**Hand-over note: rope-climbing window-cleaning robot**

The customer cleans glass curtain walls up to 25 m high and wants people off the ropes. They need a robot that climbs ropes hung from the roof and washes the glass as it comes down. We would build about 50 a year. We are a sheet-metal and machine shop, and there will be no moulds or press dies made for this product.

**Site**
- The roof rail carries two M12 anchor eyes, 350 mm apart and about 550 mm out from the glass. The rail's underside is a flange 80 mm wide.
- Nothing may be fixed to the glass, the frames or the ground.
- Frames stand up to 20 mm proud of the glass. The robot may hang up to 5° out of square to it.
- Outdoors, wet with detergent, up to 35 °C, wind up to 5 m/s.

**Work**
- Strip washed per pass: at least 950 mm. Speed on the ropes: at least 0.15 m/s.
- Wash to within 150 mm of the rail's underside. The crew must be able to set the washing height by hand over at least 80 mm.

**Size and mass**
- At most 60 kg without its lines. Cord, full hose and rope tails add 15 kg.
- At most 1,450 mm wide, 1,400 mm deep and 1,000 mm high, power plug in, hanging lines not counted.

**Supplies**
- 230 V, 16 A, one phase, through a five-pole IEC 60309 coupler. Draw at most 3,300 W.
- Water at 3 bar at the robot, by 12 mm hose. Use at most 4 L/min.

**Safety**
- A separate 11 mm safety rope runs to the customer's roof arrester: 30 m, rated for 100 kg, locks at 1.5 m/s and brakes with 2 kN.
- If power or radio fails, the robot stays where it hangs.
- Guards to ISO 13857.

---

## What hangs on the ropes

At the limits, 60 kg of robot and 15 kg of lines weigh 75 × 9.81 = 736 N. The ropes share this, but I size each winch for all of it. At the top stop the ropes lean about 45°, and each then carries 736 / 2 / cos 45° = 520 N.

In a fall, the robot reaches 1.5 m/s after 0.115 m. Braked with 2 kN, it stops in another 0.07 m, plus rope stretch. The 2 kN is the chassis's worst load.

## Pressing on the glass and gripping the rope

I want about 60 N toward the glass. Wind at 5 m/s on the whole front takes 15 Pa × 1.16 m² × 1.3 = 23 N of it.

| Choice | Option | Result |
|---|---|---|
| Press | Ropes hung inside the glass line | 60 N at 25 m needs 25 × 60 / 736 = 2.0 m of offset; lost |
| Press | Suction skirt, 1 m × 0.1 m | 600 Pa; a 20 mm gap at a frame leaks 0.6 m³/s, and it can't push off; lost |
| Press | Two reversible ducted propellers | Work at any height and lift the head off; chosen |
| Grip | Drum, 92 mm pitch diameter | 25 m of 6 mm rope is 87 turns, 520 mm in one layer; lost |
| Grip | One vee sheave, half a wrap | Holds 3.2 times the tail's tension, so the tail needs 233 N; lost |
| Grip | Two geared vee sheaves, six half wraps | Holds about 1,000 times; chosen |

## Winches

The 45° vees raise rope friction from 0.14 to 0.14 / sin 22.5° = 0.37, and e^(0.37 × 6π) is about 1,000. A sprung roller tensions the tail when little rope hangs below.

- **Torque:** 736 N × 0.046 m = 33.9 N m, against 34 rated and 60 peak. At the top stop it is 24 N m.
- **Drive:** a 400 W servo with a spring brake, on an 80:1 self-locking worm gearbox. At an assumed 40 % efficiency the servo gives 1.27 × 80 × 0.4 = 41 N m.
- **Speed:** 225°/s × π × 92 / 360 = 181 mm/s.
- **Bearings:** if all six spans held 736 N, a shaft would carry 4.4 kN on two 6004 bearings of about 5 kN static rating each. They sit in milled cheeks, so the gearbox's own bearings are spared the rope's pull.

A printed shroud 1 mm from the rims keeps slack turns in their grooves and guides a new rope through. Turning the winches unlike moves the robot sideways.

## Propellers and their cages

Each 340 mm propeller sits on an 800 W motor on the front grille, in a 360 mm duct, with 10 mm at the tips. At 0.8 N m and 8,000 rpm it takes 670 W. I expect 30 N from each.

The front grille carries the motor, so it must whirl well above the motor's unloaded 190 × 48 = 9,120 rpm. For 4 mm and a 52 mm hub I estimate 9,300 to 12,800 rpm, uncomfortably near. Mine is 5 mm thick with a 96 mm hub. That makes it 1.25³ × 1.34 = 2.6 times as stiff, with about 1.25 times the inertia, so it whirls √(2.6 / 1.25) = 1.44 times as fast, at some 13,400 to 18,400 rpm.

Slots of 11 mm would stop a 12 mm test finger, but ISO 13857 asks for 100 mm behind them, and the blades are 27 mm from the rear grille. Rings 9.6 mm apart leave slots of at most 7.6 mm, which ask for 20 mm. The wide hub also keeps fingers 20 mm from the motor's turning bell.

The cages clamp to two 30 × 2 mm tubes. The control box hangs in front of the frame and balances most of the head's weight behind. With fans off and no lines attached, I estimate that the robot still hangs about 7° head-down.

## A head that gives way

With a rigid head, each frame would push back 75 kg. Mine floats 40 mm on two 16 mm rods, pressed out by springs with about 30 N, rising to 60 N. Near the roof, with anchors 550 mm out, 10 mm of the float is used on plain glass, and a 20 mm frame takes it to 30 mm. On long ropes the thrust decides: 37 N leaves the same room, but 60 N uses nearly all of the float, so the fans must ease off at frames.

- **Guides:** about 9 kg at the brush axis, 250 mm beyond the outer bushes, loads each of those with some 155 N of its 774 N.
- **Frames:** the end plates slope at 20° and meet frames from 11 to about 26 mm proud. Lower ones meet the rollers.
- **Swivel:** 7° each way, until the crossbar meets the head's channel.
- **Height:** an M8 jack screw moves the head 100 mm once four clamp screws are slack.
- **Brush:** 60 N at friction 0.5 on a 50 mm radius needs 1.5 N m; the gear motor gives 3 N m. Two 90 mm rollers on the 100 mm brush's axis set a 5 mm bite, however the robot pitches.

## Materials and processes at 50 a year

| Pieces | Material | Process, and what it asks |
|---|---|---|
| Side plates, head carrier, box, hood, brackets | 5052-H32 | Laser and brake; 4 mm inside bends on the chassis |
| Back plate, deck, grilles | 6061-T6 | Laser, flat |
| Skids, hoops | 6061-T4 tube | Bent and welded, coated after the last seam |
| Ducts | 5052-H32 | Laser, rolled in halves, riveted splices |
| Cheeks, end plates, clamps, crossbar | 6061-T6 | Milled, bearing seats bored |
| Sheaves | 6061-T6 | Turned, broached |
| Winch shafts | Stainless 303 | Turned, seats ground |
| Gears; idlers | C45; phosphor bronze | Hobbed |
| Pulleys, small rollers | Acetal | Turned |
| Rope guides, belt cover, pods | PA12 | Powder printed, no tooling |
| Posts, blade strips, manifold | 6061-T6 | Sawn, drilled |
| Blades | EPDM | Laser cut |

Motors, gearboxes, bearings, propellers, brush segments, water fittings and the electrics, except the controller board, are bought.

## Power, leads and water

Mains come in by a five-pole IEC 60309 inlet, with one phase used. The 48 V supply gives 67 A. Winches, fans and brush are limited to 2 × 11 + 2 × 18 + 5 = 63 A. Brakes, valve and controller have their own 24 V converter. A stop button drops two contactors in series.

Motor, valve and upper antenna leads leave the box by sealed plugs, each row keyed differently; sensor leads go through a gland. Ties hold the fan leads to the grille, clear of the blades. Water comes in by 12 mm hose and passes a filter and valve under the frame, then a tube with slack for the head's movement, to four 0.75 L/min nozzles.

## Building and servicing

Each winch is built on its outer cheek and bolted to the back plate. Side plates, undercarriage, deck, box, cages and head follow. Once a winch is out of the frame, its inner cheek slips off the bearings for a change of sheaves. The servo drops out between the side plate's feet; on the right the water hose is pushed aside first, and on the left the water filter must come off.

## Check against the brief

| Target | Verdict |
|---|---|
| 60 kg | To be tested: 45.5 kg budget; a tally of pieces comes nearer 52.5 kg, which leaves 7.5 kg for the strengthening. Weigh the first |
| 1,450 × 1,400 × 1,000 mm | Met: 1,302 × 1,200 × 890, head fully swivelled, whisker switch included; about 990 high with the loop of water tube below the skids |
| 950 mm strip | Met: 1,073 mm |
| 0.15 m/s | Met: 0.18 m/s |
| 25 m facade | Met for the ropes: none is stored; the arrester has 30 m and takes 100 kg against 75 kg. Open for the lowest 668 mm of glass |
| Within 150 mm of the rail | To be tested: brush line 122 mm below it when level, head raised; hanging 3° head-down makes it 149 mm. Work out the lean with fans and lines; if it is more, lengthen the carrier's slots and the jack screw |
| 80 mm height setting | Met: 100 mm |
| 5° out of square | Met: 7° |
| 20 mm frames | To be tested, once the control that eases the fans off is worked out |
| 5 m/s wind | To be tested: 60 − 23 = 37 N left, less what the closer grille rings take |
| 35 °C | To be tested: the box fan's 60 m³/h is free flow; the inlet filter may halve it. The box's 240 W then warm the air by some 25 K, to 60 °C: check the units' ratings there, or fit a larger fan |
| Outdoors, wet with detergent | To be tested: box vents are IP55, winch motors IP65, brush motor IP67; rust protection of winch bearings and ball bushes has to be settled |
| 3,300 W | To be tested: 63 A × 48 V = 3,024 W and 75 W for the 24 V converter leave only 201 W for the supplies' losses. That takes 94 % efficiency; with less, the fans' current limits must come down |
| 4 L/min at 3 bar | Met by nozzle rating: 3 L/min |
| Holds without power or radio | To be tested with ropes wet with detergent; worm and spring brake lock the sheaves |
| 2 kN arrest | Missed on the harsher estimate; strengthen, then test |
| ISO 13857 | Missed at the fairleads, whose rope nips are open, and at the lead pulleys, 108 mm behind side windows of 78 × 174 mm that ask for 850 mm; also at the pinch rollers and tail pulleys, open from below. Met at the fans: slots of 7.6 mm ask for 20 mm; the blades are 27 mm behind them and the motors' bells 20 mm |
| No fixings, no dies | Met |

**Weak spots I accept or must settle**
Three changes called for below aren't in the model yet: it still has the unstrengthened side plates, rear flanges, mounting panel and box, and it lacks guards at the fairleads, lead pulleys, pinch rollers and tail pulleys, and a way to let the robot down without power.
- The close rings and the spokes cover 31 % of the front grille outside its hub; with rings 13 mm apart it would be 25 %. Deeper cages would allow wider slots, but add bulk. Measure the thrust lost.
- I estimate 145 MPa in the side plate under the safety eye, against a yield of 190 MPa. A harsher estimate puts the tops of the rear flanges, the mounting panel and the box in doubt from about 740 N. All of these must be strengthened before release, to bear 2 kN with 1.5 against yield on the harsher estimate too. How the eye's pull is spread into the frame, and how thick each piece must be, has to be worked out. Then drop-test the first robot on its arrester.
- The front grilles' whirling speed is only an estimate. Run the first fan up with a vibration pick-up.
- On each fairlead, fingers can reach the nip where the rope runs in between the counting pulley and its keeper roller. Both fairleads must be guarded before release, with room for the rope to lean. So must the lead pulleys under the deck; for the pinch rollers and tail pulleys, open from below, guards have to be worked out.
- The winch brakes have no hand release, so a robot without power can't be lowered by hand. Before release, the crew must be able to let it down from the roof; how to free the working ropes has to be worked out.
- The brush line is 668 mm above the skids at its lowest. Glass below that is left when the robot stands on the ground. The customer has yet to be asked whether the crew can wash it by hand; if not, the head must reach lower.

design.py (build123d, millimetres) builds the pieces and their assembly, and ends with product, the parts list, where each made piece names the folder of its shop programs. Its other words: bodies: what moves as one, the first standing still; joins: how the copies of a body hold; joints: a tree, each at 0 in the pose drawn; stops: copies that meet at the end of a range; couples: gears, screws, belts and cables; followers: pushed along until they touch; springs: their two ends; cables: drawn only; order: each copy with the way it comes from, and how far; show: about six seconds of the product at work; stands: false if it is held, hung or bolted down; mounted: what a wall, door or bench holds; yearly: how many are made in a year; spec: the ratings, loads, sizes and flows of such a product; drives: what moves each axis; tools: tool points with their payload. Part 1 of 5:

FILE: design.py
"""Rope-climbing facade cleaner: two capstan winches, two ducted thrust propellers and a floating washing head.

X runs along the wall, Y into it, Z up. Heights count from the skids' underside, depths from the fan plates' front.
"""
import math
from collections import defaultdict
from contextlib import contextmanager

from build123d import *


HANG = 480  # the skids hang this far above the ground
ANCHOR_Z = 1400  # the roof anchors, brought near: the ropes are as long as the building is high
CLIMB = 560  # as far as these anchors allow: the robot climbs the whole length of its ropes
ROOF_RAIL, ROOF_RAIL_LENGTH, ROOF_FLANGE, ROOF_FLANGE_T = 25, 400, 80, 3
ROOF_PULLEY_X, ROOF_PULLEY_R, ROOF_PULLEY_DROP, SAFETY_ROPE_D = -60, 35, 48, 11
ARRESTER_D, ARRESTER_T, ARRESTER_SETBACK, ARRESTER_BEARING, ARRESTER_MOUTH = 280, 105, 830, 110, 180  # it lies on the roof behind the facade

# Threads: pitch and clearance hole
PITCH = {3: 0.5, 4: 0.7, 5: 0.8, 6: 1, 8: 1.25, 12: 1.75}
CLEAR = {3: 3.4, 4: 4.5, 5: 5.5, 6: 6.6, 8: 9, 12: 13}
G18, G18_PITCH = 9.73, 0.907  # G1/8 to ISO 228
RIVET_HOLE = 4.2
CLINCH_HOLE = {4: 5.4, 6: 8.7}
LEAD_IN = 0.5
SEAT_GRIP, SEAT_SLIP = 0.02, 0.01  # bearing seats in aluminium are N7, and H7 where the ring floats

# Undercarriage
SKID_D, SKID_WALL, HOOP_D, HOOP_WALL = 25, 2, 20, 3
SKID_X, SKID_Y = 240, 22
SKID_STRAIGHT, SKID_BEND_R, SKID_RISE, SKID_TIP = 450, 75, 30, 50
HOOP_PITCH, HOOP_Z, HOOP_BEND_R, LEG_ANGLE = 184, 165, 60, 62
HOOP_Y = (SKID_Y - HOOP_PITCH / 2, SKID_Y + HOOP_PITCH / 2)
LEG_HOLE = 20.25
HOOP_BOLT_X, SLEEVE_D, SLEEVE_BORE, SLEEVE_LENGTH, SLEEVE_HOLE = 150, 12, 7, 36, 12.2

# Chassis
SIDE_X, SIDE_T, BEND_R = 170, 3, 4
FRAME_FRONT, FRAME_BACK = -55, 178
FRAME_LOW, FRAME_TOP = HOOP_Z + HOOP_D / 2, 660
FLANGE, WIDE_FLANGE, FLANGE_BOLT_X, FOOT_WIDTH = 30, 38, 152, 48
BACK_T, BACK_LOW, BACK_BOLT_Z = 4, 196, (222, 372, 628)
DECK_T, DECK_FRONT, DECK_BOLT_Y = 4, -50, (-24, 145)
DECK_Z = FRAME_TOP + DECK_T
SAFETY_EYE = (-FLANGE_BOLT_X, 24)  # as near the side plate's web as its nut allows
CAMERA_Z, CAMERA_PITCH = 300, 30
SONAR_AT, SONAR_D = (120, 216), 18  # they see the glass under the head at any head height

# Fans
FAN_X, FAN_Z = 455, 420
CAGE_R, DUCT_R, DUCT_T, DUCT_DEPTH, CAGE_T, FAN_PLATE_T = 196, 180, 1.5, 71, 3, 4
DUCT_ARC = 179.8
CAGE_DEPTH = FAN_PLATE_T + DUCT_DEPTH + CAGE_T
BRACKET_REACH, BRACKET_HALF = 193, 186
SPLICE_ARC, SPLICE_Z, RIVET_ANGLE, RIVET_Z = 21, (12, 64), 7, (22, 54)
LEAD_HOLE, LEAD_ANGLE, LEAD_Z = 14, 50, 12  # lead above, drain below
MOTOR_LEAD, PHASE_LEAD, SHEATH_END = 9, 3.4, 52
SPOKES, SPOKE_R, GRILLE_HUB_R = 8, 189, 48  # the hub keeps fingers off the motor's bell and stiffens the front grille
RINGS, FIRST_RING, RING_PITCH = 13, 56.5, 9.6  # no slot is wider than 8, as the blades are less than 80 behind
FRONT_GRILLE_T, REAR_GRILLE_T, FRONT_SPOKE, REAR_SPOKE, SPOKE_ROOT_R = 5, 2, 8, 6, 4  # the front grille is thicker, as it carries the motor
FAN_MOTOR_PCD, PROP_SEAT, PROP_D, PROP_HUB, PROP_BOLTS = 30, 38, 340, 8, 15
ARM_D, ARM_WALL, ARM_LENGTH, ARM_Y, ARM_SPREAD = 30, 2, 610, 24, 150
ARM_Z = (FAN_Z - ARM_SPREAD, FAN_Z + ARM_SPREAD)
CLAMP_X, CLAMP_LENGTH, CLAMP_WIDTH, CLAMP_SLIT, CLAMP_BOLTS = 286, 32, 52, 3, (20, 40)
CLAMP_HEIGHT = ARM_Y - FAN_PLATE_T
SOCKET_D, SOCKET_LENGTH, SOCKET_FLANGE_D, SOCKET_FLANGE_T = 38, 84, 68, 8
SOCKET_BORE, SOCKET_PILOT_D, SOCKET_PILOT, SOCKET_PCD, SOCKET_BOLT = 30.2, 36, 2.5, 54, 62

# Winches
ROPE_D = 6
WINCH_Y, WINCH_Z, SHEAVE_SPREAD = 112, 465, 60
SHEAVE_Z = (WINCH_Z - SHEAVE_SPREAD, WINCH_Z + SHEAVE_SPREAD)
SHEAVE_D, SHEAVE_PITCH_D, SHEAVE_WIDTH, SHEAVE_RIM = 100, 92, 42, 37
VEE_FLANK, VEE_ROOT_R, GROOVE_W = 22.5, 1.5, 7
VEE_APEX = (SHEAVE_PITCH_D - ROPE_D / math.sin(math.radians(VEE_FLANK))) / 2
GROOVES = [5 + 9 * k for k in range(4)]
UPPER_GROOVES = [SHEAVE_WIDTH - z for z in GROOVES[::-1]]  # the upper sheave is turned round, so that each span steps half a groove
SHEAVE_HOLE, SHEAVE_HOLE_PCD = 21, 55
SHROUD_GAP, SHROUD_WALL, TUNNEL_D = 1, 2, 7.6
MODULE, GEAR_TEETH, PINION_TEETH, BACKLASH = 2, 42, 18, 0.12
GEAR_WIDTH, GEAR_HUB, GEAR_HUB_D, GEAR_HOLE, GEAR_HOLE_PCD = 12, 1, 32, 18, 52
PINION_LENGTH, PINION_FACE, PINION_HUB_D, PINION_BORE = 15.8, (3.9, 14.9), 16, 10.05
INNER_CHEEK_X, INNER_CHEEK_T, OUTER_CHEEK_T, END_PLAY = 0.7, 15, 18, 0.3
CHEEK_BACK, CHEEK_NOSE, CHEEK_BOLT, COVER_BOLT = FRAME_BACK - WINCH_Y, -86, 74, 13
WINCH_BEARING = (20, 42, 12)  # 6004-2RS, with C3 clearance for its press fits
BEARING_RELIEF = 36
RING_T, RING_D, RING_BORE = 1, 26.5, 20.3
SHEAVE_X = INNER_CHEEK_X + INNER_CHEEK_T + RING_T + END_PLAY
CHEEK_GAP = SHEAVE_WIDTH + GEAR_WIDTH + 2 * RING_T + END_PLAY
OUTER_CHEEK_X = INNER_CHEEK_X + INNER_CHEEK_T + CHEEK_GAP
CHEEK_MIDDLES = (INNER_CHEEK_X + INNER_CHEEK_T / 2, OUTER_CHEEK_X + OUTER_CHEEK_T / 2)
HUB_BORE, SHAFT_D, SEAT_D, STUB_D = 22, 21.98, 20.01, 17.98  # H7 bore; g6 body, k6 seats, g6 stub
SEAT_LENGTH = WINCH_BEARING[2] + RING_T
SHAFT_LENGTH, STUB_LENGTH, SHAFT_BORE = 2 * SEAT_LENGTH + SHEAVE_WIDTH + GEAR_WIDTH, 72, 10
KEY, KEY_LENGTH, KEY_DEPTH, KEY_ROOM = 6, 50, 3.5, 2.8  # DIN 6885
BODY_KEY_Z, STUB_KEY_Z = SHAFT_LENGTH / 2, SHAFT_LENGTH + 40
GEARBOX_WIDTH, GEARBOX_PCD, GEARBOX_PILOT, WORM_OFFSET, WORM_FLANGE = 73, 75, 60, 40, 70  # size 40 worm gearbox
PILOT_PLAY, PILOT_DEPTH, GEARBOX_SPACER_D, GEARBOX_SPACER_T = 0.3, 3, 92, 4
GUARD_GAP, GUARD_WALL, GUARD_HEIGHT, GUARD_EAR, GUARD_SCREWS = 2, 2.5, 12.4, 4, ((59, 24.5), (-59, -24.5))
SERVO_PCD, SERVO_LENGTH, WORM_RATIO = 70, 148, 80  # 60 mm servo flange
TIE_Y, TIE_D, TIE_JOURNAL_D, TIE_JOURNAL, TIE_THREAD = 46, 14, 9.95, 25.5, 13
LEVER_T, LEVER_W, LEVER_ENDS, LEVER_SPRING, LEVER_BORE = 14, 18, (-110, 12), -100, 10
LEVER_SPACER, LEVER_SPACER_BORE, LEVER_SWING = 11, 10.1, 2.8
SPRING_POCKET_D, SPRING_POCKET = 10.5, 12
PINCH_D, PINCH_WIDTH, PINCH_BORE, ROLLER_RIM, ROLLER_HUB_D = 34, 9.8, 6.1, 5.4, 12
PINCH_SPRING = dict(wire=1.5, outer=10, active_coils=7, free_length=30, fitted_length=23)
COVER_T, COVER_Z = 3, (348, 488)
PULLEY_D, PULLEY_PITCH_R, PULLEY_WIDTH, PULLEY_BORE, GROOVE_R = 48, 22, 15.8, 8.1, 3.2
MAGNETS, MAGNET_R, MAGNET_D, MAGNET_H, MAGNET_POCKET_D, MAGNET_POCKET = 6, 13, 6, 3, 5.8, 3.2
POST_W, POST_H, POST_Z, POST_FRONT, POST_BOLT_X = 28, 16, 212, 28, 7
POST_HOLE, POST_HOLES, POST_HOLE_PITCH = 18, 4, 23
TAIL_Y = WINCH_Y - SHEAVE_PITCH_D / 2 - PULLEY_PITCH_R
ROPE_X, ROPE_Y, ROPE_LEAN = SHEAVE_X + UPPER_GROOVES[-1], 105, 10  # here the weight of the head balances the fans' thrust and the lines
LEAD_POST_W, LEAD_POST_T, LEAD_POST_H, LEAD_POST_BOLT_X, LEAD_POST_HOLE = 2 * (ROPE_X - 8), 16, 40, 32, 25
LEAD_PULLEY_Y, LEAD_PULLEY_DROP = ROPE_Y - PULLEY_PITCH_R, 33
FAIRLEAD_X, FAIRLEAD_RISE, FAIRLEAD_PULLEY_D, FAIRLEAD_FLARE = ROPE_X + PULLEY_PITCH_R, 42, 58, 15
KEEPER_D, KEEPER_NIP = 24, ROPE_D - 0.5
KEEPER_X = PULLEY_PITCH_R - GROOVE_R + KEEPER_NIP + KEEPER_D / 2  # from the pulley's axle
FAIRLEAD_T, FAIRLEAD_R, FAIRLEAD_WIDTH, FAIRLEAD_GAP, FAIRLEAD_HEIGHT, FAIRLEAD_BOLTS = 4, 5, 34, 64, 66, (22, 42)
FAIRLEAD_Y = ROPE_Y - 8
ROPE_HOLE, ROPE_HOLE_SINK = 22, 26
ROPE_BUSH_D, ROPE_BUSH_HEAD, ROPE_BUSH_BORE, ROPE_BUSH_LENGTH = 22.08, 25, 17, 12
ANGLE_SENSOR_LENGTH, ANGLE_SENSOR_BOLTS, ROPE_ARM, ROPE_SLOT_W, ROPE_SLOT = 26, 23, 60, 8, (-22, 19)
LIMIT_AT, LIMIT_PITCH, WHISKER_ROOT, WHISKER, WHISKER_LEAN = (0, ROPE_Y), 36, 132, 100, 20

# Control box
BOX_W, BOX_H, BOX_DEPTH, BOX_LOW, BOX_T, BOX_R = 444, 440, 215, 220, 1.5, 2
DOOR_DEPTH, DOOR_CHAMFER, DOOR_GAP = 67, 32, 3.3
BOX_Z = BOX_LOW + BOX_H / 2
SEAM_Y = FRAME_FRONT - BOX_DEPTH - DOOR_GAP / 2
SEAL_WIDTH, GASKET_WIDTH, GASKET_T = 16, 10, 5
BOX_BOLT_Z = 180  # each way from the middle
LATCH_Z, LATCH_PIVOT, LATCH_HOOK, LATCH_RIVETS = 110, (-36, 6), 13, (-51, 27, 7)
HINGE_Z, HINGE_RIVETS, HINGE_PIN_Z = 140, (13, 15), 5
PLUG_X, PLUG_Z, PLUG_THREAD, PLUG_FLAT, PLUG_PLAY = 197, (632, 495, 440, 385, 330), 20, 9.2, 0.2
PLUG_CODES = ((3, 60), (1, 90), (6, 120), (8, 150), (2, 40))  # poles, and the angle between two keys: no plug fits another row
FAN_VENT_Z, INLET_VENT_Z, VENT_HOLE, VENT_W, VENT_BOLTS, FAN_VENT_DEPTH, INLET_VENT_DEPTH = 432, 300, 92, 120, 104, 40, 22
GLAND_Z, GLAND_HOLE = 630, 25.5
STOP_AT, STOP_HOLE = (-110, 605), 22.3
INLET_AT, INLET_BOLTS, INLET_HOLE, INLET_DROP, INLET_TILT = (-178, -210), (52, 72), 44, 52, 17
INLET_DOUBLER_T, INLET_DOUBLER_LENGTH = 3, 104
POD_DEPTH, POD_H, POD_WALL, POD_BOSS, POD_BRACKET_T = 72, 70, 2.5, 7, 4
UPPER_POD_W, UPPER_POD_AT = 62, (195, DECK_FRONT, 761)
LOWER_POD_W, LOWER_POD_AT = 50, (196, -110, BOX_LOW - POD_H / 2)
POD_FOOT, POD_FOOT_BOLTS, ANTENNA_STUD = 36, (14, 24), 12
POD_GLAND = (LOWER_POD_AT[0], LOWER_POD_AT[1] - POD_DEPTH + 14)

# Mounting panel; places count from its middle
PANEL_W, PANEL_H, PANEL_T, PANEL_STANDOFF, BOLT_SEAL_T = 336, 392, 3, 20, 1
PANEL_GAP = PANEL_STANDOFF + BOLT_SEAL_T
SUPPLY_AT, SUPPLY_BOLTS = (0, 108), (250, 70)
DRIVE_AT, DRIVE_BOLTS = (128, -22), 128
ESC_AT, ESC_BOLTS = (88, 180), 84
BOARD_AT, BOARD_W, BOARD_H, BOARD_T, BOARD_BOLTS, BOARD_RISE = (0, -8), 160, 100, 1.6, (150, 90), 10
BOARD_PLUGS = {name: (15 * k - 60, 36) for k, name in enumerate(
    ("left sonar", "left fan", "left angle", "left count", "limit", "right count", "right angle", "right fan", "right sonar"))}
BOARD_PLUGS |= {"left brake": (-68, 20), "left drive": (-68, -4), "right brake": (68, 20), "inertial": (68, 8), "right drive": (68, -4), "valve": (68, -16),
                "radio": (68, -28), "supply": (50, -36), "stop": (16, -36), "brush": (-16, -36)}
EARTH_AT, EARTH_EAR, VENT_LEAD_AT, VENT_LEAD_HOLE = (-128, -188), (-194, 60), (30, -70), 8
RAIL_Z, RAIL_LENGTH, RAIL_BOLTS = -136, 316, 200

# Head carrier
CARRIER_T, CARRIER_BOLT_X, CARRIER_BOLT_Z, HEAD_LIFT = 5, 122, (530, 600), 100
CARRIER_Y = FRAME_BACK + BACK_T
JACK_Y, JACK_LENGTH, JACK_CAP = CARRIER_Y + 14, 200, 7
JACK_BLOCK_Z, JACK_BLOCK_W, JACK_BLOCK_H, JACK_BLOCK_DEPTH, JACK_BOLT_X = 527, 54, 12, 25, 21
TRAY_T, TRAY_W, TRAY_TOP, TRAY_LENGTH, TRAY_ROOT, TRAY_TIP, TRAY_GUSSET = 3, 210, 629, 207, 72, 26, 155
GUIDE_X, GUIDE_Y, GUIDE_Z = 70, (268, 370), TRAY_TOP + 19
ROD_D, ROD_LENGTH, ROD_THREAD, ROD_SEAT, ROD_SEAT_D = 16, 221, 15, 3, 16.25
HEAD_FLOAT = 40
COLLAR_D, COLLAR_WIDTH, COLLAR_BORE, BUFFER_T, ROD_STOP_T = 36, 12, 16.05, 3, 5
FLOAT_SPRING = dict(wire=1.4, outer=21, active_coils=11, free_length=101, fitted_length=66)
SPRING_WASHER = (30, 17, 3)  # ISO 7089 M16: outside, bore, thickness
PIVOT_Y, HEAD_YAW, HEAD_SWIVEL = 471, -5, 7
BAR_LENGTH, BAR_T, BAR_H, BAR_BORE, BAR_SCREW_D, BAR_SCREW_SINK = 210, 20, 31, 12, 14, 8.5  # with its bushes, 1 less than the extruded channel's opening
BAR_HOLE, BAR_HOLE_X = 16, (24, 46)

# Washing head; places count from the middle of the head, on the hood's front face
HOOD_Y, HOOD_Z = 497, 668
HOOD_X, HOOD_H, HOOD_DEPTH, HOOD_CHAMFER, HOOD_T = (-563, 600), 136, 135, 40, 1.5
HOOD_MIDDLE = sum(HOOD_X) / 2
GLASS = 168
CHANNEL, CHANNEL_WALL, CHANNEL_LENGTH, CHANNEL_BOLT_X = 40, 3, 460, (-210, -130, 130, 210)
DOUBLER_T, DOUBLER_W, DOUBLER_H = 3, 110, 50
DOUBLER_X, DOUBLER_PITCH = sum(CHANNEL_BOLT_X[2:]) / 2, CHANNEL_BOLT_X[3] - CHANNEL_BOLT_X[2]
BAND_W, BAND_TONGUE, BAND_TONGUE_Y = 42, 120, 80
END_T, END_FLANGE, END_DEPTH, END_PROUD, END_SCREW_Y, END_SCREW_Z = 14, 4, 157, 3, (55, 95), 10
END_NOSE, END_RAMP = 22, 20  # the ends slope away from the rollers, so that a frame pushes the head back
BELT_COVER_DEPTH, BELT_COVER_WALL, BELT_COVER_SCREWS = 36, 2.5, ((18, -60), (122, 60), (122, -60))
BRUSH_Y, BRUSH_D, BRUSH_MOTOR_Y, MOTOR_PLAY = 123, 100, 33, 1.6
BRUSH_BEARING, BRUSH_RELIEF = (12, 28, 8), 22  # 6001-2RS, stainless
CORE, CORE_WALL, CORE_PIN, CORE_PIN_D, SEGMENTS = 25, 2, 10, 5, 12
PLUG_D, PLUG_LENGTH, STUB_COLLAR, NECK_D, NECK_LENGTH, JOURNAL_D = 21.95, 47, 3, 16, 2, 12.01
CORE_BORE, CORE_BORE_DEPTH, ROLLER_SEAT = 22, 32, 17
BRUSH_FLOAT, SEGMENT_PLAY = 1, 0.1
PULLEY_SEAT_D, PULLEY_SEAT, PULLEY_FLAT, PULLEY_FLAT_R = 11.98, 37, 22, 5
CORE_LENGTH = HOOD_X[1] - HOOD_X[0] - 2 * (END_T - END_FLANGE + NECK_LENGTH + STUB_COLLAR + ROLLER_SEAT)
SEGMENT_LENGTH = (CORE_LENGTH - 2 * CORE_PIN - CORE_PIN_D) / SEGMENTS - SEGMENT_PLAY
ROLLER_D, ROLLER_W, ROLLER_BORE = 2 * (GLASS - BRUSH_Y), 16, CORE_BORE + 0.1
MOTOR_X = 30  # the gear motor's face; near the middle, so that the robot hangs level
MOTOR_BRACKET_T, MOTOR_BRACKET_W, MOTOR_FOOT, MOTOR_FOOT_BOLTS, MOTOR_FOOT_X = 3, 52, 48, (20, 28), -30
COUPLING_D, COUPLING_LENGTH, COUPLING_SCREW, HOUSING_D, HOUSING_T = 25, 36, 9, 56, 10
LAYSHAFT_D, LAYSHAFT_GAP, LAYSHAFT_SEAT = 13, 1, 44
BLADE_T, BLADE_W, BLADE_LENGTH, STRIP_T, STRIP_W = 3, 64, 1100, 5, 12  # the blades end short of the rollers
BLADE_SCREWS, BLADE_SCREW_PITCH = 7, 175
BLADE_REACH = {1: 15, -1: -2}  # past the rollers: the upper blade stays on the glass up to 12 degrees of pitch, the lower one only catches splashes
BLADE_SCREW_Y = {s: GLASS + reach - BLADE_W + STRIP_W / 2 for s, reach in BLADE_REACH.items()}
MANIFOLD, MANIFOLD_WALL, MANIFOLD_LENGTH, MANIFOLD_Y, MANIFOLD_RISE = 20, 2, 860, 34, 13
PORT_D, PORT_HEIGHT, PORT_SPIGOT, PORT_HOLE = 15, 7, 12, 12.2
NOZZLE_X, WATER_INLET_X = (-402, -134, 134, 402), 205
FOOT_T, FOOT_LENGTH, FOOT_SCREW = 4, 32, 20
HOOD_GLAND, MANIFOLD_TIE_X = (-330, -40.4), (-260, -40, 180)  # the motor's lead lies on the manifold

# Filter and valve under the rear hoop
WATER_PLATE_T = 5
FILTER_AT, FILTER_D, FILTER_H, FILTER_BOLTS = (-116, 100), 54, 92, 40
VALVE_AT, VALVE_BOLTS = (-70, 104), 24

RIGHT, BACK, UP = Vector(1, 0, 0), Vector(0, 1, 0), Vector(0, 0, 1)
SIDES = {"right": 1, "left": -1}
BOTH = (1, -1)
CUT = Mode.SUBTRACT


# ---------------------------------------------------------------- sketches and features

def polar(radius, angle):
    return radius * math.cos(math.radians(angle)), radius * math.sin(math.radians(angle))


def circle_of(diameter, count, start=0):
    return [polar(diameter / 2, start + 360 * k / count) for k in range(count)]


def corners_of(width, height, middle=(0, 0)):
    return [(middle[0] + a * width / 2, middle[1] + b * height / 2) for a in BOTH for b in BOTH]


def on(point, up=UP, across=None):
    """A place whose z points along up."""
    return Plane(point, across or (BACK if abs(up.X) > 0.9 else RIGHT), up).location


def outline(*corners):
    """A sketch through corners (x, y) or (x, y, radius)."""
    points, turns = [Vector(c[:2]) for c in corners], []
    for k, (point, corner) in enumerate(zip(points, corners)):
        if len(corner) == 2:
            turns.append([point])
            continue
        before, after = (points[k - 1] - point).normalized(), (points[(k + 1) % len(points)] - point).normalized()
        half, radius = math.acos(before.dot(after)) / 2, corner[2]
        crown = point + (before + after).normalized() * (radius / math.sin(half) - radius)
        turns.append([point + before * radius / math.tan(half), crown, point + after * radius / math.tan(half)])
    edges = []
    for turn, following in zip(turns, turns[1:] + turns[:1]):
        if len(turn) == 3:
            edges.append(Edge.make_three_point_arc(*turn))
        if (turn[-1] - following[0]).length > 1e-6:
            edges.append(Edge.make_line(turn[-1], following[0]))
    face = Face(Wire(edges))
    return face if face.normal_at().Z > 0 else -face


def window(x0, x1, y0, y1, radius=9):
    return outline((x0, y0, radius), (x1, y0, radius), (x1, y1, radius), (x0, y1, radius))


def folded(path, thickness, radius):
    """The section of bent sheet whose outside follows the path, turning left at each bend."""
    points = [Vector(p) for p in path]
    lefts = [UP.cross((b - a).normalized()) for a, b in zip(points, points[1:])]
    inside = [p + (a + b) * thickness / (1 + a.dot(b)) for p, a, b in zip(points, lefts[:1] + lefts, lefts + lefts[-1:])]
    side = lambda line, r: [(p.X, p.Y, r) if 0 < k < len(line) - 1 else (p.X, p.Y) for k, p in enumerate(line)]
    return outline(*side(points, radius + thickness), *side(inside, radius)[::-1])


def stepped(steps, bore=0, start=0, lead=LEAD_IN):
    """The half section of a turned piece from its steps (diameter, length), with a lead-in at each end."""
    points, z = [], start
    for diameter, length in steps:
        points += [(diameter / 2, z), (diameter / 2, z + length)]
        z += length
    first, last, r = points[0][0], points[-1][0], bore / 2
    outside = [(first - lead, start), (first, start + lead), *points[1:-1], (last, z - lead), (last - lead, z)]
    inside = [(r + lead, z), (r, z - lead), (r, start + lead), (r + lead, start)] if bore else [(0, z), (0, start)]
    return Plane.XZ * outline(*outside, *inside)


def involute(teeth):
    """A spur gear's outline, 20 degrees, with a tooth on +x."""
    pitch_r = MODULE * teeth / 2
    base, root, tip = pitch_r * math.cos(math.radians(20)), pitch_r - 1.25 * MODULE, pitch_r + MODULE
    unwound = lambda r: math.tan(math.acos(base / r)) - math.acos(base / r)
    half = lambda r: math.degrees((math.pi * MODULE / 2 - BACKLASH) / (2 * pitch_r) + unwound(pitch_r) - unwound(max(r, base)))
    radii = [max(base, root) + (tip - max(base, root)) * (k / 4) ** 1.5 for k in range(5)]
    edges, step = [], 360 / teeth
    for middle in (k * step for k in range(teeth)):
        for side in BOTH:
            flank = [polar(r, middle + side * half(r)) for r in radii]
            edges.append(Edge.make_spline([Vector(p) for p in flank]))
            if root < base:
                edges.append(Edge.make_line(polar(root, middle + side * half(root)), flank[0]))
        edges.append(Edge.make_three_point_arc(*[polar(tip, middle + a * half(tip)) for a in (-1, 0, 1)]))
        edges.append(Edge.make_three_point_arc(*[polar(root, middle + a) for a in (half(root), step / 2, step - half(root))]))
    return Face(Wire(edges))


def rod(diameter, z0, z1, places=((0, 0),), plane=Plane.XY, mode=Mode.ADD):
    """Round bosses, or bores, between two heights over a plane."""
    with Locations(plane.offset((z0 + z1) / 2)), Locations(*places):
        Cylinder(diameter / 2, abs(z1 - z0), mode=mode)


def block(x0, x1, y0, y1, z0, z1, mode=Mode.ADD):
    with Locations(((x0 + x1) / 2, (y0 + y1) / 2, (z0 + z1) / 2)):
        Box(abs(x1 - x0), abs(y1 - y0), abs(z1 - z0), mode=mode)


def holes(diameter, places=((0, 0),), plane=Plane.XY, depth=None):
    """Holes square to a plane: through all, or this deep on either side of it."""
    with Locations(plane), Locations(*places):
        Hole(diameter / 2, depth)


def tapped(size, places, plane, depth):
    """Blind tapped holes, drilled three pitches deeper than the thread."""
    holes(size, places, plane, depth)
    holes(round(size - PITCH[size], 1), places, plane, depth + 3 * PITCH[size])


def at_y(y):
    """The plane across Y whose places are (x, z)."""
    return Plane.XZ.offset(-y)


def radial(angle, radius, z):
    return Plane((*polar(radius, angle), z), UP, (*polar(1, angle), 0))


# ---------------------------------------------------------------- undercarriage and chassis

SKID_KNEE = SKID_STRAIGHT / 2 + SKID_BEND_R * math.tan(math.radians(SKID_RISE / 2))
SKID_END = Vector(0, SKID_KNEE, 0) + Vector(0, *polar(SKID_KNEE - SKID_STRAIGHT / 2 + SKID_TIP, SKID_RISE))
LEG_DROP = HOOP_Z - SKID_D / 2
HOOP_KNEE = SKID_X - LEG_DROP / math.tan(math.radians(LEG_ANGLE))


def make_skid():
    with BuildPart() as skid:
        with BuildLine(Plane.YZ) as path:
            FilletPolyline((-SKID_END.Y, SKID_END.Z), (-SKID_KNEE, 0), (SKID_KNEE, 0), (SKID_END.Y, SKID_END.Z), radius=SKID_BEND_R)
        with BuildSketch(Plane(path.wire() @ 0, RIGHT, path.wire() % 0)):
            Circle(SKID_D / 2)
            Circle(SKID_D / 2 - SKID_WALL, mode=CUT)
        sweep(path=path.wire())
        across, up = polar(1, LEG_ANGLE)  # the legs stand in holes in the upper wall
        rod(LEG_HOLE, 0, SKID_D, [(s * HOOP_PITCH / 2, 0) for s in BOTH], Plane((0, 0, 0), BACK, (-across, 0, up)), CUT)
    return skid.part


def make_hoop():
    with BuildPart() as hoop:
        with BuildLine(Plane.XZ) as path:
            FilletPolyline((-SKID_X, -LEG_DROP), (-HOOP_KNEE, 0), (HOOP_KNEE, 0), (SKID_X, -LEG_DROP), radius=HOOP_BEND_R)
        with BuildSketch(Plane(path.wire() @ 0, BACK, path.wire() % 0)):
            Circle(HOOP_D / 2)
            Circle(HOOP_D / 2 - HOOP_WALL, mode=CUT)
        sweep(path=path.wire())
        holes(SLEEVE_HOLE, [(s * HOOP_BOLT_X, 0) for s in BOTH])
    return hoop.part


def make_hoop_sleeve():  # the bolt clamps this, not the tube
    return washer(SLEEVE_D, SLEEVE_BORE, SLEEVE_LENGTH)


def side_plate():
    """The right one: its outer face lies on x = 0, and its flanges turn inward. The servo drops out between the two feet."""
    edge, toe, bolt = BEND_R + SIDE_T, HOOP_Y[0] - 16, FLANGE_BOLT_X - SIDE_X
    front, back, low, top = FRAME_FRONT + edge, FRAME_BACK - edge, FRAME_LOW + edge, FRAME_TOP - edge
    with BuildPart() as plate:
        web = outline((toe, low), (back - 20, low), (back, low + 14), (back, top), (front, top), (front, BOX_LOW - 5, 4), (toe, BOX_LOW - 18, 4))
        extrude(Plane.YZ * web, -SIDE_T)
        for y0, y1, z0, z1 in ((-32, 58, 316, 410), (-32, 58, 430, 524), (76, 154, 460, 634)):
            extrude(Plane.YZ * window(y0, y1, z0, z1, 14), -SIDE_T, mode=CUT)
        strutted = outline((76, 342, 14), (76, 262, 14), (126, 208, 14), (152, 208, 14), (152, 342, 14))  # it leaves a strut to the rear foot
        extrude(Plane.YZ * strutted, SIDE_T, -RIGHT, mode=CUT)
        for y in (toe, back - 20 - FOOT_WIDTH):
            extrude(at_y(y) * folded([(-WIDE_FLANGE, FRAME_LOW), (0, FRAME_LOW), (0, low + 1)], SIDE_T, BEND_R), FOOT_WIDTH, BACK)
        extrude(Plane.YZ * window(toe + FOOT_WIDTH, back - 20 - FOOT_WIDTH, low - 20, low + 22, 10), -SIDE_T, mode=CUT)
        extrude(at_y(front + 10) * folded([(0, top - 1), (0, FRAME_TOP), (-WIDE_FLANGE, FRAME_TOP)], SIDE_T, BEND_R), back - front - 20, BACK)
        extrude(Plane.XY.offset(BOX_LOW + 15) * folded([(-FLANGE, FRAME_FRONT), (0, FRAME_FRONT), (0, front + 1)], SIDE_T, BEND_R), top - BOX_LOW - 25)
        extrude(Plane.XY.offset(low + 22) * folded([(0, back - 1), (0, FRAME_BACK), (-FLANGE, FRAME_BACK)], SIDE_T, BEND_R), top - low - 32)
        holes(SOCKET_PILOT_D + 0.3, [(ARM_Y, z) for z in ARM_Z], Plane.YZ)
        holes(CLEAR[5], [(ARM_Y + a, z + b) for z in ARM_Z for a, b in circle_of(SOCKET_PCD, 3)], Plane.YZ)
        holes(GEARBOX_PILOT - 6, [(WINCH_Y, SHEAVE_Z[0])], Plane.YZ)
        holes(CLEAR[6] + 0.4, [(WINCH_Y + a, SHEAVE_Z[0] + b) for a, b in circle_of(GEARBOX_PCD, 4, 45)], Plane.YZ)
        holes(CLEAR[12], [(-SAFETY_EYE[0] - SIDE_X, SAFETY_EYE[1])], Plane.XY.offset(FRAME_TOP), edge)
        holes(CLINCH_HOLE[6], [(HOOP_BOLT_X - SIDE_X, y) for y in HOOP_Y], Plane.XY.offset(FRAME_LOW), edge)
        holes(CLINCH_HOLE[6], [(bolt, y) for y in DECK_BOLT_Y], Plane.XY.offset(FRAME_TOP), edge)
        holes(CLINCH_HOLE[6], [(bolt, BOX_Z + s * BOX_BOLT_Z) for s in BOTH], at_y(FRAME_FRONT), edge)
        holes(CLINCH_HOLE[6], [(bolt, z) for z in BACK_BOLT_Z], at_y(FRAME_BACK), edge)
    return plate.part


def make_right_side_plate():
    return side_plate()


def make_left_side_plate():
    return mirror(side_plate(), Plane.YZ)


def make_back_plate():
    with BuildPart() as plate:
        extrude(window(-SIDE_X, SIDE_X, BACK_LOW, FRAME_TOP, 6), BACK_T)
        extrude(window(-98, 98, 572, 636, 14), BACK_T, mode=CUT)
        for s in BOTH:
            for x0, x1, z0, z1 in ((28, 132, 238, 358), (26, 64, 404, 526), (98, 136, 384, 510)):
                extrude(window(s * x0, s * x1, z0, z1, 14), BACK_T, mode=CUT)
            holes(CLEAR[6], [(s * FLANGE_BOLT_X, z) for z in BACK_BOLT_Z])
            holes(CLEAR[6], [(s * x, WINCH_Z + a * CHEEK_BOLT) for x in CHEEK_MIDDLES for a in BOTH])
            holes(CLINCH_HOLE[6], [(s * CARRIER_BOLT_X, z) for z in CARRIER_BOLT_Z])
            holes(CLINCH_HOLE[4], [(s * JACK_BOLT_X, JACK_BLOCK_Z)])
            holes(SONAR_D + 0.4, [(s * SONAR_AT[0], SONAR_AT[1])])
            holes(CLEAR[5], [(s * POST_BOLT_X, POST_Z)])
            holes(CLEAR[4], [(s * CAMERA_PITCH / 2, CAMERA_Z)])
        holes(10, [(0, CAMERA_Z)])
    return plate.part


def make_deck():
    ear = UPPER_POD_AT[0] + UPPER_POD_W / 2
    half = [(ear, DECK_FRONT, 4), (ear, DECK_FRONT + POD_FOOT + 4, 6), (SIDE_X, 30, 20), (SIDE_X, FRAME_BACK, 6)]
    with BuildPart() as deck:
        extrude(outline(*half, *[(-x, y, r) for x, y, r in half[::-1]]), DECK_T)
        extrude(window(-82, 122, -30, 56, 14), DECK_T, mode=CUT)
        extrude(window(-46, 46, 126, 162, 14), DECK_T, mode=CUT)
        holes(CLEAR[12], [SAFETY_EYE])
        for s in BOTH:
            with Locations((s * ROPE_X, ROPE_Y, DECK_T)):
                CounterSinkHole(ROPE_HOLE / 2, ROPE_HOLE_SINK / 2, counter_sink_angle=90)
            holes(CLEAR[6], [(s * LEAD_POST_BOLT_X, LEAD_PULLEY_Y), *[(s * FLANGE_BOLT_X, y) for y in DECK_BOLT_Y]])
            holes(CLINCH_HOLE[6], [(s * FAIRLEAD_X, FAIRLEAD_Y + y) for y in FAIRLEAD_BOLTS])
            holes(4, [(s * UPPER_POD_AT[0] + a * POD_FOOT_BOLTS[0], DECK_FRONT + POD_FOOT_BOLTS[1]) for a in BOTH])
            holes(4, [(LIMIT_AT[0] + s * LIMIT_PITCH / 2, LIMIT_AT[1])])
    return deck.part


# ---------------------------------------------------------------- fan arms and cages

SOCKET_STEPS = [(SOCKET_PILOT_D, SOCKET_PILOT), (SOCKET_FLANGE_D, SOCKET_FLANGE_T), (SOCKET_D, SOCKET_LENGTH - SOCKET_FLANGE_T)]


def make_arm_tube():
    with BuildPart() as tube:
        with BuildSketch(Plane.YZ):
            Circle(ARM_D / 2)
            Circle(ARM_D / 2 - ARM_WALL, mode=CUT)
        extrude(amount=ARM_LENGTH / 2, both=True)
        holes(CLEAR[5], [(s * (SIDE_X + SOCKET_BOLT), 0) for s in BOTH])
    return tube.part


def make_arm_socket():
    with BuildPart() as socket:
        revolve(stepped(SOCKET_STEPS, SOCKET_BORE, -SOCKET_PILOT))
        holes(5, circle_of(SOCKET_PCD, 3))
        holes(CLEAR[5], [(0, SOCKET_BOLT)], Plane.XZ)
    return socket.part


def make_arm_clamp():
    """A slit block: the fan plate lies on its -y face, and the two screws at +x draw the slit shut."""
    with BuildPart() as clamp:
        extrude(window(-CLAMP_WIDTH / 2, CLAMP_WIDTH / 2, -CLAMP_HEIGHT, CLAMP_HEIGHT, 2), CLAMP_LENGTH / 2, both=True)
        with Locations(*[on((0, 0, s * CLAMP_LENGTH / 2), UP * s) for s in BOTH]):
            CounterSinkHole(ARM_D / 2, ARM_D / 2 + LEAD_IN, CLAMP_LENGTH, 90)
        block(0, CLAMP_WIDTH, -CLAMP_SLIT / 2, CLAMP_SLIT / 2, -CLAMP_LENGTH, CLAMP_LENGTH, CUT)
        holes(5, corners_of(*CLAMP_BOLTS[::-1]), Plane.XZ)
        holes(CLEAR[5], corners_of(*CLAMP_BOLTS[::-1]), at_y(-CLAMP_HEIGHT), CLAMP_HEIGHT + 6)
    return clamp.part


def make_fan_plate():
    with BuildPart() as plate:
        with BuildSketch():
            Circle(CAGE_R)
            Polygon((0, CAGE_R), (-BRACKET_REACH, BRACKET_HALF), (-BRACKET_REACH, -BRACKET_HALF), (0, -CAGE_R), align=None)
            Circle(DUCT_R, mode=CUT)
        extrude(amount=FAN_PLATE_T)
        fillet(plate.edges().filter_by(Axis.Z).group_by(Axis.X)[0], 4)
        holes(4, circle_of(2 * SPOKE_R, SPOKES))
        holes(CLEAR[5], [p for s in BOTH for p in corners_of(*CLAMP_BOLTS, (CLAMP_X - FAN_X, s * ARM_SPREAD))])
    return plate.part


def make_cage_ring():
    with BuildPart() as ring:
        with BuildSketch():
            Circle(CAGE_R)
            Circle(DUCT_R, mode=CUT)
        extrude(amount=CAGE_T)
        holes(3, circle_of(2 * SPOKE_R, SPOKES))
    return ring.part


def rolled_strip(radius, arc, z0, z1, rivet_angle, lead_angles=()):
    with BuildPart() as strip:
        section = outline((radius, z0), (radius + DUCT_T, z0), (radius + DUCT_T, z1), (radius, z1))
        revolve(Rot(0, 0, -arc / 2) * (Plane.XZ * section), Axis.Z, arc)
        with Locations(*[radial(s * rivet_angle, radius, z) for s in BOTH for z in RIVET_Z]):
            Hole(RIVET_HOLE / 2, 2 * DUCT_T)
        for angle in lead_angles:
            holes(LEAD_HOLE, plane=radial(angle, radius, LEAD_Z), depth=2 * DUCT_T)
    return strip.part


def make_outer_duct():
    return rolled_strip(DUCT_R, DUCT_ARC, 0, DUCT_DEPTH, 90 - RIVET_ANGLE)


def make_inner_duct():
    return rolled_strip(DUCT_R, DUCT_ARC, 0, DUCT_DEPTH, 90 - RIVET_ANGLE, (LEAD_ANGLE, -LEAD_ANGLE))


def make_duct_splice():
    return rolled_strip(DUCT_R + DUCT_T, SPLICE_ARC, *SPLICE_Z, RIVET_ANGLE)


def grille(thickness, spoke, ring, motor):
    with BuildPart() as guard:
        with BuildSketch() as web:
            for k in reversed(range(RINGS)):
                Circle(FIRST_RING + k * RING_PITCH + ring / 2)
                Circle(FIRST_RING + k * RING_PITCH - ring / 2, mode=CUT)
            Circle(GRILLE_HUB_R)
            with PolarLocations(SPOKE_R / 2, SPOKES):
                Rectangle(SPOKE_R, spoke)
            with PolarLocations(SPOKE_R, SPOKES):
                Circle(6)
            fillet([corner for corner in web.vertices() if abs(Vector(corner).length - GRILLE_HUB_R) < 0.01], SPOKE_ROOT_R)
        extrude(amount=thickness)
        holes(CLEAR[4 if motor else 3], circle_of(2 * SPOKE_R, SPOKES))
        if motor:
            holes(10)
            holes(CLEAR[4], circle_of(FAN_MOTOR_PCD, 4))
    return guard.part


def make_front_grille():
    return grille(FRONT_GRILLE_T, FRONT_SPOKE, 2.5, motor=True)


def make_rear_grille():
    return grille(REAR_GRILLE_T, REAR_SPOKE, 2, motor=False)


# ---------------------------------------------------------------- winches

CHEEK_BEARINGS = [(0, s * SHEAVE_SPREAD) for s in BOTH]
CHEEK_TIE = [(TIE_Y - WINCH_Y, 0)]
GEARBOX_BOLTS = [(x, y + s * SHEAVE_SPREAD) for s in BOTH for x, y in circle_of(GEARBOX_PCD, 4, 45)]  # both ends: one cheek serves either side
GEARBOX_SINK, TIE_SINK = (11, 7), (10, 6)
SHAFT_STEPS = [(SEAT_D, SEAT_LENGTH), (SHAFT_D, SHEAVE_WIDTH + GEAR_WIDTH), (SEAT_D, SEAT_LENGTH)]
DRIVE_SHAFT_STEPS = SHAFT_STEPS + [(STUB_D, STUB_LENGTH)]
TIE_STEPS = [(TIE_JOURNAL_D, TIE_JOURNAL), (TIE_D, CHEEK_GAP - TIE_JOURNAL)]
SHEAVE_STEPS = [(SHEAVE_D, SHEAVE_RIM), (GEAR_HUB_D, SHEAVE_WIDTH - SHEAVE_RIM)]
PINCH_STEPS, KEEPER_STEPS = ([(ROLLER_HUB_D, (width - ROLLER_RIM) / 2), (diameter, ROLLER_RIM), (ROLLER_HUB_D, (width - ROLLER_RIM) / 2)]
                             for diameter, width in ((PINCH_D, PINCH_WIDTH), (KEEPER_D, PULLEY_WIDTH)))


def bearing_seats(bearing, places, top, grip=SEAT_GRIP):
    _, outside, width = bearing
    radius = (outside - grip) / 2
    rod(2 * radius, top - width, top, places, mode=CUT)
    with Locations(Plane.XY.offset(top - LEAD_IN / 2)), Locations(*places):
        Cone(radius, radius + LEAD_IN, LEAD_IN, mode=CUT)


def cheek_seats(thickness, grip):
    """What both cheeks share: bearing seats that open upward, the tie rod's screw and the tapped edges."""
    holes(BEARING_RELIEF, CHEEK_BEARINGS)
    bearing_seats(WINCH_BEARING, CHEEK_BEARINGS, thickness, grip)
    holes(CLEAR[5], CHEEK_TIE)
    holes(TIE_SINK[0], CHEEK_TIE, depth=TIE_SINK[1])
    tapped(6, [(s * CHEEK_BOLT, thickness / 2) for s in BOTH], Plane.YZ.offset(CHEEK_BACK), 14)
    tapped(4, [(s * COVER_BOLT, thickness / 2) for s in BOTH], Plane.YZ.offset(CHEEK_NOSE), 9)


def make_inner_cheek():
    half = [(CHEEK_BACK, 88, 2), (-22, 88, 16), (CHEEK_NOSE, 22, 6)]
    with BuildPart() as cheek:
        extrude(outline(*half, *[(x, -y, r) for x, y, r in half[::-1]]), INNER_CHEEK_T)
        extrude(window(-57, 57, -31, 31), INNER_CHEEK_T, mode=CUT)
        for s in BOTH:
            extrude(window(28, 56, s * 36, s * 65), INNER_CHEEK_T, mode=CUT)
        cheek_seats(INNER_CHEEK_T, -SEAT_SLIP)  # it slips off its bearings for a change of sheaves
    return cheek.part


def make_outer_cheek():
    half = [(CHEEK_BACK, 86, 2), (32, 98, 10), (-32, 98, 10), (CHEEK_NOSE, 22, 6)]
    with BuildPart() as cheek:
        extrude(outline(*half, *[(x, -y, r) for x, y, r in half[::-1]]), OUTER_CHEEK_T)
        for s in BOTH:
            extrude(window(s * 23, s * 57, -19, 19), OUTER_CHEEK_T, mode=CUT)
            extrude(window(37, 58, s * 30, s * 65), OUTER_CHEEK_T, mode=CUT)
            extrude(window(-58, -37, s * 30, s * 52), OUTER_CHEEK_T, mode=CUT)
        cheek_seats(OUTER_CHEEK_T, SEAT_GRIP)
        holes(GEARBOX_PILOT + PILOT_PLAY, CHEEK_BEARINGS, depth=PILOT_DEPTH)
        holes(CLEAR[6], GEARBOX_BOLTS)
        holes(GEARBOX_SINK[0], GEARBOX_BOLTS, Plane.XY.offset(OUTER_CHEEK_T), GEARBOX_SINK[1])
        holes(8)  # the pinion's shoulder screw
        holes(4, GUARD_SCREWS)
    return cheek.part


def make_gear_guard():
    """It fills the gap between the outer cheek and the sheaves; a lid covers the pinion between them."""
    gear, pinion = (MODULE * (teeth + 2) + 2 * GUARD_GAP for teeth in (GEAR_TEETH, PINION_TEETH))
    with BuildPart() as guard:
        with BuildSketch():
            SlotCenterToCenter(2 * SHEAVE_SPREAD, gear + 2 * GUARD_WALL, rotation=90)
        extrude(amount=GUARD_HEIGHT)
        for x, y in GUARD_SCREWS:
            extrude(window(x - math.copysign(14, x), x + math.copysign(6, x), y - 6, y + 6, 4), GUARD_EAR)
        holes(gear, CHEEK_BEARINGS)
        holes(pinion)
        holes(18, circle_of(73, 2))
        holes(CLEAR[4], GUARD_SCREWS)
        with BuildSketch(Plane.XY.offset(GUARD_HEIGHT)):
            Circle(pinion / 2 + 4)
            Circle(12, mode=CUT)
            with Locations(*CHEEK_BEARINGS):
                Circle(SHEAVE_D / 2 + 1, mode=CUT)
        extrude(amount=2)
    return guard.part

def rope_guide(up):
    """A shroud close round both sheaves, with a tunnel for each span: no turn can leave its groove, and the slowly running winch
    reeves a rope whose end is pushed in from above. It lies on the gear guard's ears; up is the sign of its y that points upward."""
    inside, span, low = SHEAVE_D + 2 * SHROUD_GAP, SHEAVE_PITCH_D / 2, GUARD_HEIGHT + 0.6
    top, half = OUTER_CHEEK_X - SHEAVE_X, TUNNEL_D / 2
    with BuildPart() as guide:
        with BuildSketch(Plane.XY.offset(low)):
            SlotCenterToCenter(2 * SHEAVE_SPREAD, inside + 2 * SHROUD_WALL, rotation=90)
            with Locations(*CHEEK_BEARINGS):
                Circle(inside / 2, mode=CUT)
            Rectangle(SHEAVE_PITCH_D - TUNNEL_D - 2 * SHROUD_WALL, 2 * SHEAVE_SPREAD, mode=CUT)
        extrude(amount=top + 0.5 - low)
        for x, y in GUARD_SCREWS:
            s = math.copysign(1, x)
            extrude(Plane.XY.offset(GUARD_EAR) * window(x - s * 10, x + s * 6, y - 9, y + 9, 2), GUARD_EAR, UP)
            block(x - s * 10, x - s * 6, y - 7, y + 7, GUARD_EAR, low)
        holes(CLEAR[4], GUARD_SCREWS)
        for x, pairs in ((-span, zip(GROOVES, UPPER_GROOVES)), (span, zip(GROOVES[1:], UPPER_GROOVES))):
            for lower, upper in pairs:
                start, end = Vector(x, -up * SHEAVE_SPREAD, top - lower), Vector(x, up * SHEAVE_SPREAD, top - upper)
                rod(TUNNEL_D, 0, (end - start).length, plane=Plane(start, RIGHT, end - start), mode=CUT)
        block(-inside, -18, up * SHEAVE_SPREAD, up * 2 * SHEAVE_SPREAD, low, top - UPPER_GROOVES[-1] + half + 0.5, CUT)  # the loaded rope comes in
        block(-inside, -36, -up * (SHEAVE_SPREAD - 15), -up * 2 * SHEAVE_SPREAD, top - GROOVES[0] - half - 0.5, CHEEK_GAP, CUT)  # pinch roller and tail
    return guide.part


def make_right_rope_guide():
    return rope_guide(-1)


def make_left_rope_guide():
    return rope_guide(1)


def make_gearbox_spacer():
    """Through it the side plate takes the rope's moment off the back plate."""
    with BuildPart() as spacer:
        rod(GEARBOX_SPACER_D, 0, GEARBOX_SPACER_T)
        holes(GEARBOX_PILOT + PILOT_PLAY)
        holes(CLEAR[6], circle_of(GEARBOX_PCD, 4, 45))
    return spacer.part


def key_outline(floor, z):
    return Plane.YZ.offset(floor) * window(-KEY / 2, KEY / 2, z - KEY_LENGTH / 2, z + KEY_LENGTH / 2, KEY / 2)


BODY_KEY_FLOOR, STUB_KEY_FLOOR = HUB_BORE / 2 - KEY_DEPTH, round(STUB_D) / 2 - KEY_DEPTH


def make_drive_shaft():
    with BuildPart() as shaft:
        revolve(stepped(DRIVE_SHAFT_STEPS))
        extrude(key_outline(BODY_KEY_FLOOR, BODY_KEY_Z), KEY, mode=CUT)
        extrude(key_outline(STUB_KEY_FLOOR, STUB_KEY_Z), KEY, mode=CUT)
    return shaft.part


def make_upper_shaft():
    with BuildPart() as shaft:
        revolve(stepped(SHAFT_STEPS))
        holes(SHAFT_BORE)
        extrude(key_outline(BODY_KEY_FLOOR, BODY_KEY_Z), KEY, mode=CUT)
    return shaft.part


def make_sheave():
    """The grooves are one and a half ropes deep. Their vees raise the rope's friction from 0.14 to 0.37,
    and six half wraps then multiply the tail's tension a thousandfold."""
    knee = VEE_APEX + GROOVE_W / 2 / math.tan(math.radians(VEE_FLANK))
    with BuildPart() as sheave:
        revolve(stepped(SHEAVE_STEPS, HUB_BORE))
        for z in GROOVES:
            walls = [(r, z + s * GROOVE_W / 2) for s in BOTH for r in (knee, SHEAVE_D)[::s]]
            revolve(Plane.XZ * outline((VEE_APEX, z, VEE_ROOT_R), *walls), mode=CUT)
        holes(SHEAVE_HOLE, circle_of(SHEAVE_HOLE_PCD, 6, 30))
        block(0, HUB_BORE / 2 + KEY_ROOM, -KEY / 2, KEY / 2, 0, SHEAVE_WIDTH, CUT)
    return sheave.part


def make_sheave_gear():
    with BuildPart() as gear:
        extrude(Plane.XY.offset(GEAR_HUB) * involute(GEAR_TEETH), GEAR_WIDTH - GEAR_HUB, UP)
        rod(GEAR_HUB_D, 0, GEAR_HUB)
        with Locations(on((0, 0, GEAR_WIDTH)), on((0, 0, 0), -UP)):
            CounterSinkHole(HUB_BORE / 2, HUB_BORE / 2 + LEAD_IN, GEAR_WIDTH, 90)
        holes(GEAR_HOLE, circle_of(GEAR_HOLE_PCD, 6, 30))
        block(0, HUB_BORE / 2 + KEY_ROOM, -KEY / 2, KEY / 2, 0, GEAR_WIDTH, CUT)
    return gear.part


def make_idler_pinion():
    with BuildPart() as pinion:
        extrude(Plane.XY.offset(PINION_FACE[0]) * involute(PINION_TEETH), PINION_FACE[1] - PINION_FACE[0], UP)
        rod(PINION_HUB_D, 0, PINION_LENGTH)
        with Locations(on((0, 0, PINION_LENGTH)), on((0, 0, 0), -UP)):
            CounterSinkHole(PINION_BORE / 2, PINION_BORE / 2 + LEAD_IN, PINION_LENGTH, 90)
    return pinion.part


def washer(outside, bore, thickness):
    with BuildPart() as ring:
        with BuildSketch():
            Circle(outside / 2)
            Circle(bore / 2, mode=CUT)
        extrude(amount=thickness)
    return ring.part


def make_spacer_ring():
    return washer(RING_D, RING_BORE, RING_T)


def make_tie_rod():
    with BuildPart() as tie:
        revolve(stepped(TIE_STEPS))
        for z in (0, CHEEK_GAP):
            tapped(5, [(0, 0)], Plane.XY.offset(z), TIE_THREAD)
    return tie.part


def make_lever_spacer():
    with BuildPart() as spacer:
        revolve(stepped([(TIE_D, LEVER_SPACER)], LEVER_SPACER_BORE, lead=0.3))
    return spacer.part


def make_tensioner_lever():
    with BuildPart() as lever:
        with BuildSketch(Plane.XY.offset(LEVER_ENDS[0])):
            Rectangle(LEVER_T, LEVER_W)
        extrude(amount=LEVER_ENDS[1] - LEVER_ENDS[0])
        holes(LEVER_BORE, plane=Plane.YZ)
        holes(5, [(0, -SHEAVE_SPREAD)], Plane.YZ)
        holes(SPRING_POCKET_D, [(0, LEVER_SPRING)], at_y(-LEVER_W / 2), SPRING_POCKET)
    return lever.part


def make_pinch_roller():
    with BuildPart() as roller:
        revolve(stepped(PINCH_STEPS, PINCH_BORE))
    return roller.part


def make_keeper_roller():
    """It squeezes the rope into the counting pulley at any lean, and carries it when it leans inward."""
    with BuildPart() as roller:
        revolve(stepped(KEEPER_STEPS, PULLEY_BORE))
    return roller.part


def make_pinch_spring():
    return washer(PINCH_SPRING["outer"], PINCH_SPRING["outer"] - 2 * PINCH_SPRING["wire"], PINCH_SPRING["fitted_length"])


def make_sheave_cover():
    with BuildPart() as cover:
        extrude(window(INNER_CHEEK_X, OUTER_CHEEK_X + OUTER_CHEEK_T - 1, COVER_Z[0] - WINCH_Z, COVER_Z[1] - WINCH_Z, 6), COVER_T / 2, both=True)
        holes(CLEAR[4], [(x, s * COVER_BOLT) for x in CHEEK_MIDDLES for s in BOTH])
    return cover.part


def make_tail_pulley():
    with BuildPart() as pulley:
        revolve(stepped([(PULLEY_D, PULLEY_WIDTH)], PULLEY_BORE))
        middle, root = PULLEY_WIDTH / 2, PULLEY_PITCH_R - GROOVE_R
        revolve(Plane.XZ * window(root, PULLEY_D, middle - GROOVE_R, middle + GROOVE_R, GROOVE_R), mode=CUT)
    return pulley.part


def make_fairlead_pulley():
    """Its deep, flared groove carries the rope when the robot pitches."""
    apex = PULLEY_PITCH_R - GROOVE_R / math.sin(math.radians(FAIRLEAD_FLARE))
    middle, rim = PULLEY_WIDTH / 2, FAIRLEAD_PULLEY_D / 2 + 1
    mouth = (rim - apex) * math.tan(math.radians(FAIRLEAD_FLARE))
    with BuildPart() as pulley:
        revolve(stepped([(FAIRLEAD_PULLEY_D, PULLEY_WIDTH)], PULLEY_BORE))
        revolve(Plane.XZ * outline((apex, middle, GROOVE_R), (rim, middle + mouth), (rim, middle - mouth)), mode=CUT)
        holes(MAGNET_POCKET_D, circle_of(2 * MAGNET_R, MAGNETS), depth=MAGNET_POCKET)
    return pulley.part


def make_lead_post():
    """It hangs under the deck; a pulley at each end turns a rope from its fairlead to its winch."""
    with BuildPart() as post:
        with BuildSketch():
            Rectangle(LEAD_POST_W, LEAD_POST_T)
        extrude(amount=-LEAD_POST_H)
        holes(LEAD_POST_HOLE, [(0, -LEAD_POST_H / 2)], Plane.XZ)
        tapped(6, circle_of(2 * LEAD_POST_BOLT_X, 2), Plane.XY, 14)
        for s in BOTH:
            tapped(6, [(0, -LEAD_PULLEY_DROP)], Plane.YZ.offset(s * LEAD_POST_W / 2), 13)
    return post.part


def make_tail_post():
    with BuildPart() as post:
        with BuildSketch(Plane.XZ):
            Rectangle(POST_W, POST_H)
        extrude(amount=FRAME_BACK - POST_FRONT)
        holes(6, [(TAIL_Y - FRAME_BACK, 0)], Plane.YZ)
        holes(POST_HOLE, [(0, TAIL_Y - FRAME_BACK + (k + 1) * POST_HOLE_PITCH) for k in range(POST_HOLES)])
        tapped(5, [(s * POST_BOLT_X, 0) for s in BOTH], Plane.XZ, 14)
    return post.part


def make_fairlead():
    front, back = -FAIRLEAD_T, FAIRLEAD_GAP + FAIRLEAD_T
    with BuildPart() as fork:
        section = folded([(front, FAIRLEAD_HEIGHT), (front, 0), (back, 0), (back, FAIRLEAD_HEIGHT)], FAIRLEAD_T, FAIRLEAD_R)
        extrude(Plane.YZ * section, FAIRLEAD_WIDTH / 2, both=True)
        holes(CLEAR[6], [(0, y) for y in FAIRLEAD_BOLTS])
        extrude(at_y(0) * window(-KEEPER_X - 9, KEEPER_X + 9, FAIRLEAD_RISE - 10, FAIRLEAD_RISE + 10, 6), FAIRLEAD_T, -BACK)  # one fork serves either side
        holes(6.1, [(x, FAIRLEAD_RISE) for x in (-KEEPER_X, 0, KEEPER_X)], at_y(0), FAIRLEAD_T)
        holes(8, [(0, FAIRLEAD_RISE + MAGNET_R)], at_y(0), FAIRLEAD_T)  # M8 x 1 for the Hall sensor
        holes(14, [(0, FAIRLEAD_RISE)], at_y(back), FAIRLEAD_T)
        holes(CLEAR[3], [(0, FAIRLEAD_RISE + s * ANGLE_SENSOR_BOLTS / 2) for s in BOTH], at_y(back), FAIRLEAD_T)
    return fork.part


ROPE_BUSH = [(ROPE_BUSH_D - 2 * LEAD_IN, -ROPE_BUSH_LENGTH), (ROPE_BUSH_D, LEAD_IN - ROPE_BUSH_LENGTH),
             *[(d, (d - ROPE_HOLE_SINK) / 2) for d in (ROPE_BUSH_D, ROPE_BUSH_HEAD)], (ROPE_BUSH_HEAD, -0.2)]  # diameter, height over the deck


def make_rope_bush():
    """It keeps the rope off the deck's edge; the fairlead's foot lies over its sunk head."""
    bore, top = ROPE_BUSH_BORE / 2, ROPE_BUSH[-1][1]
    inside = [(bore + LEAD_IN, top), (bore, top - LEAD_IN), (bore, LEAD_IN - ROPE_BUSH_LENGTH), (bore + LEAD_IN, -ROPE_BUSH_LENGTH)]
    with BuildPart() as bush:
        revolve(Plane.XZ * outline(*[(d / 2, z) for d, z in ROPE_BUSH], *inside))
    return bush.part
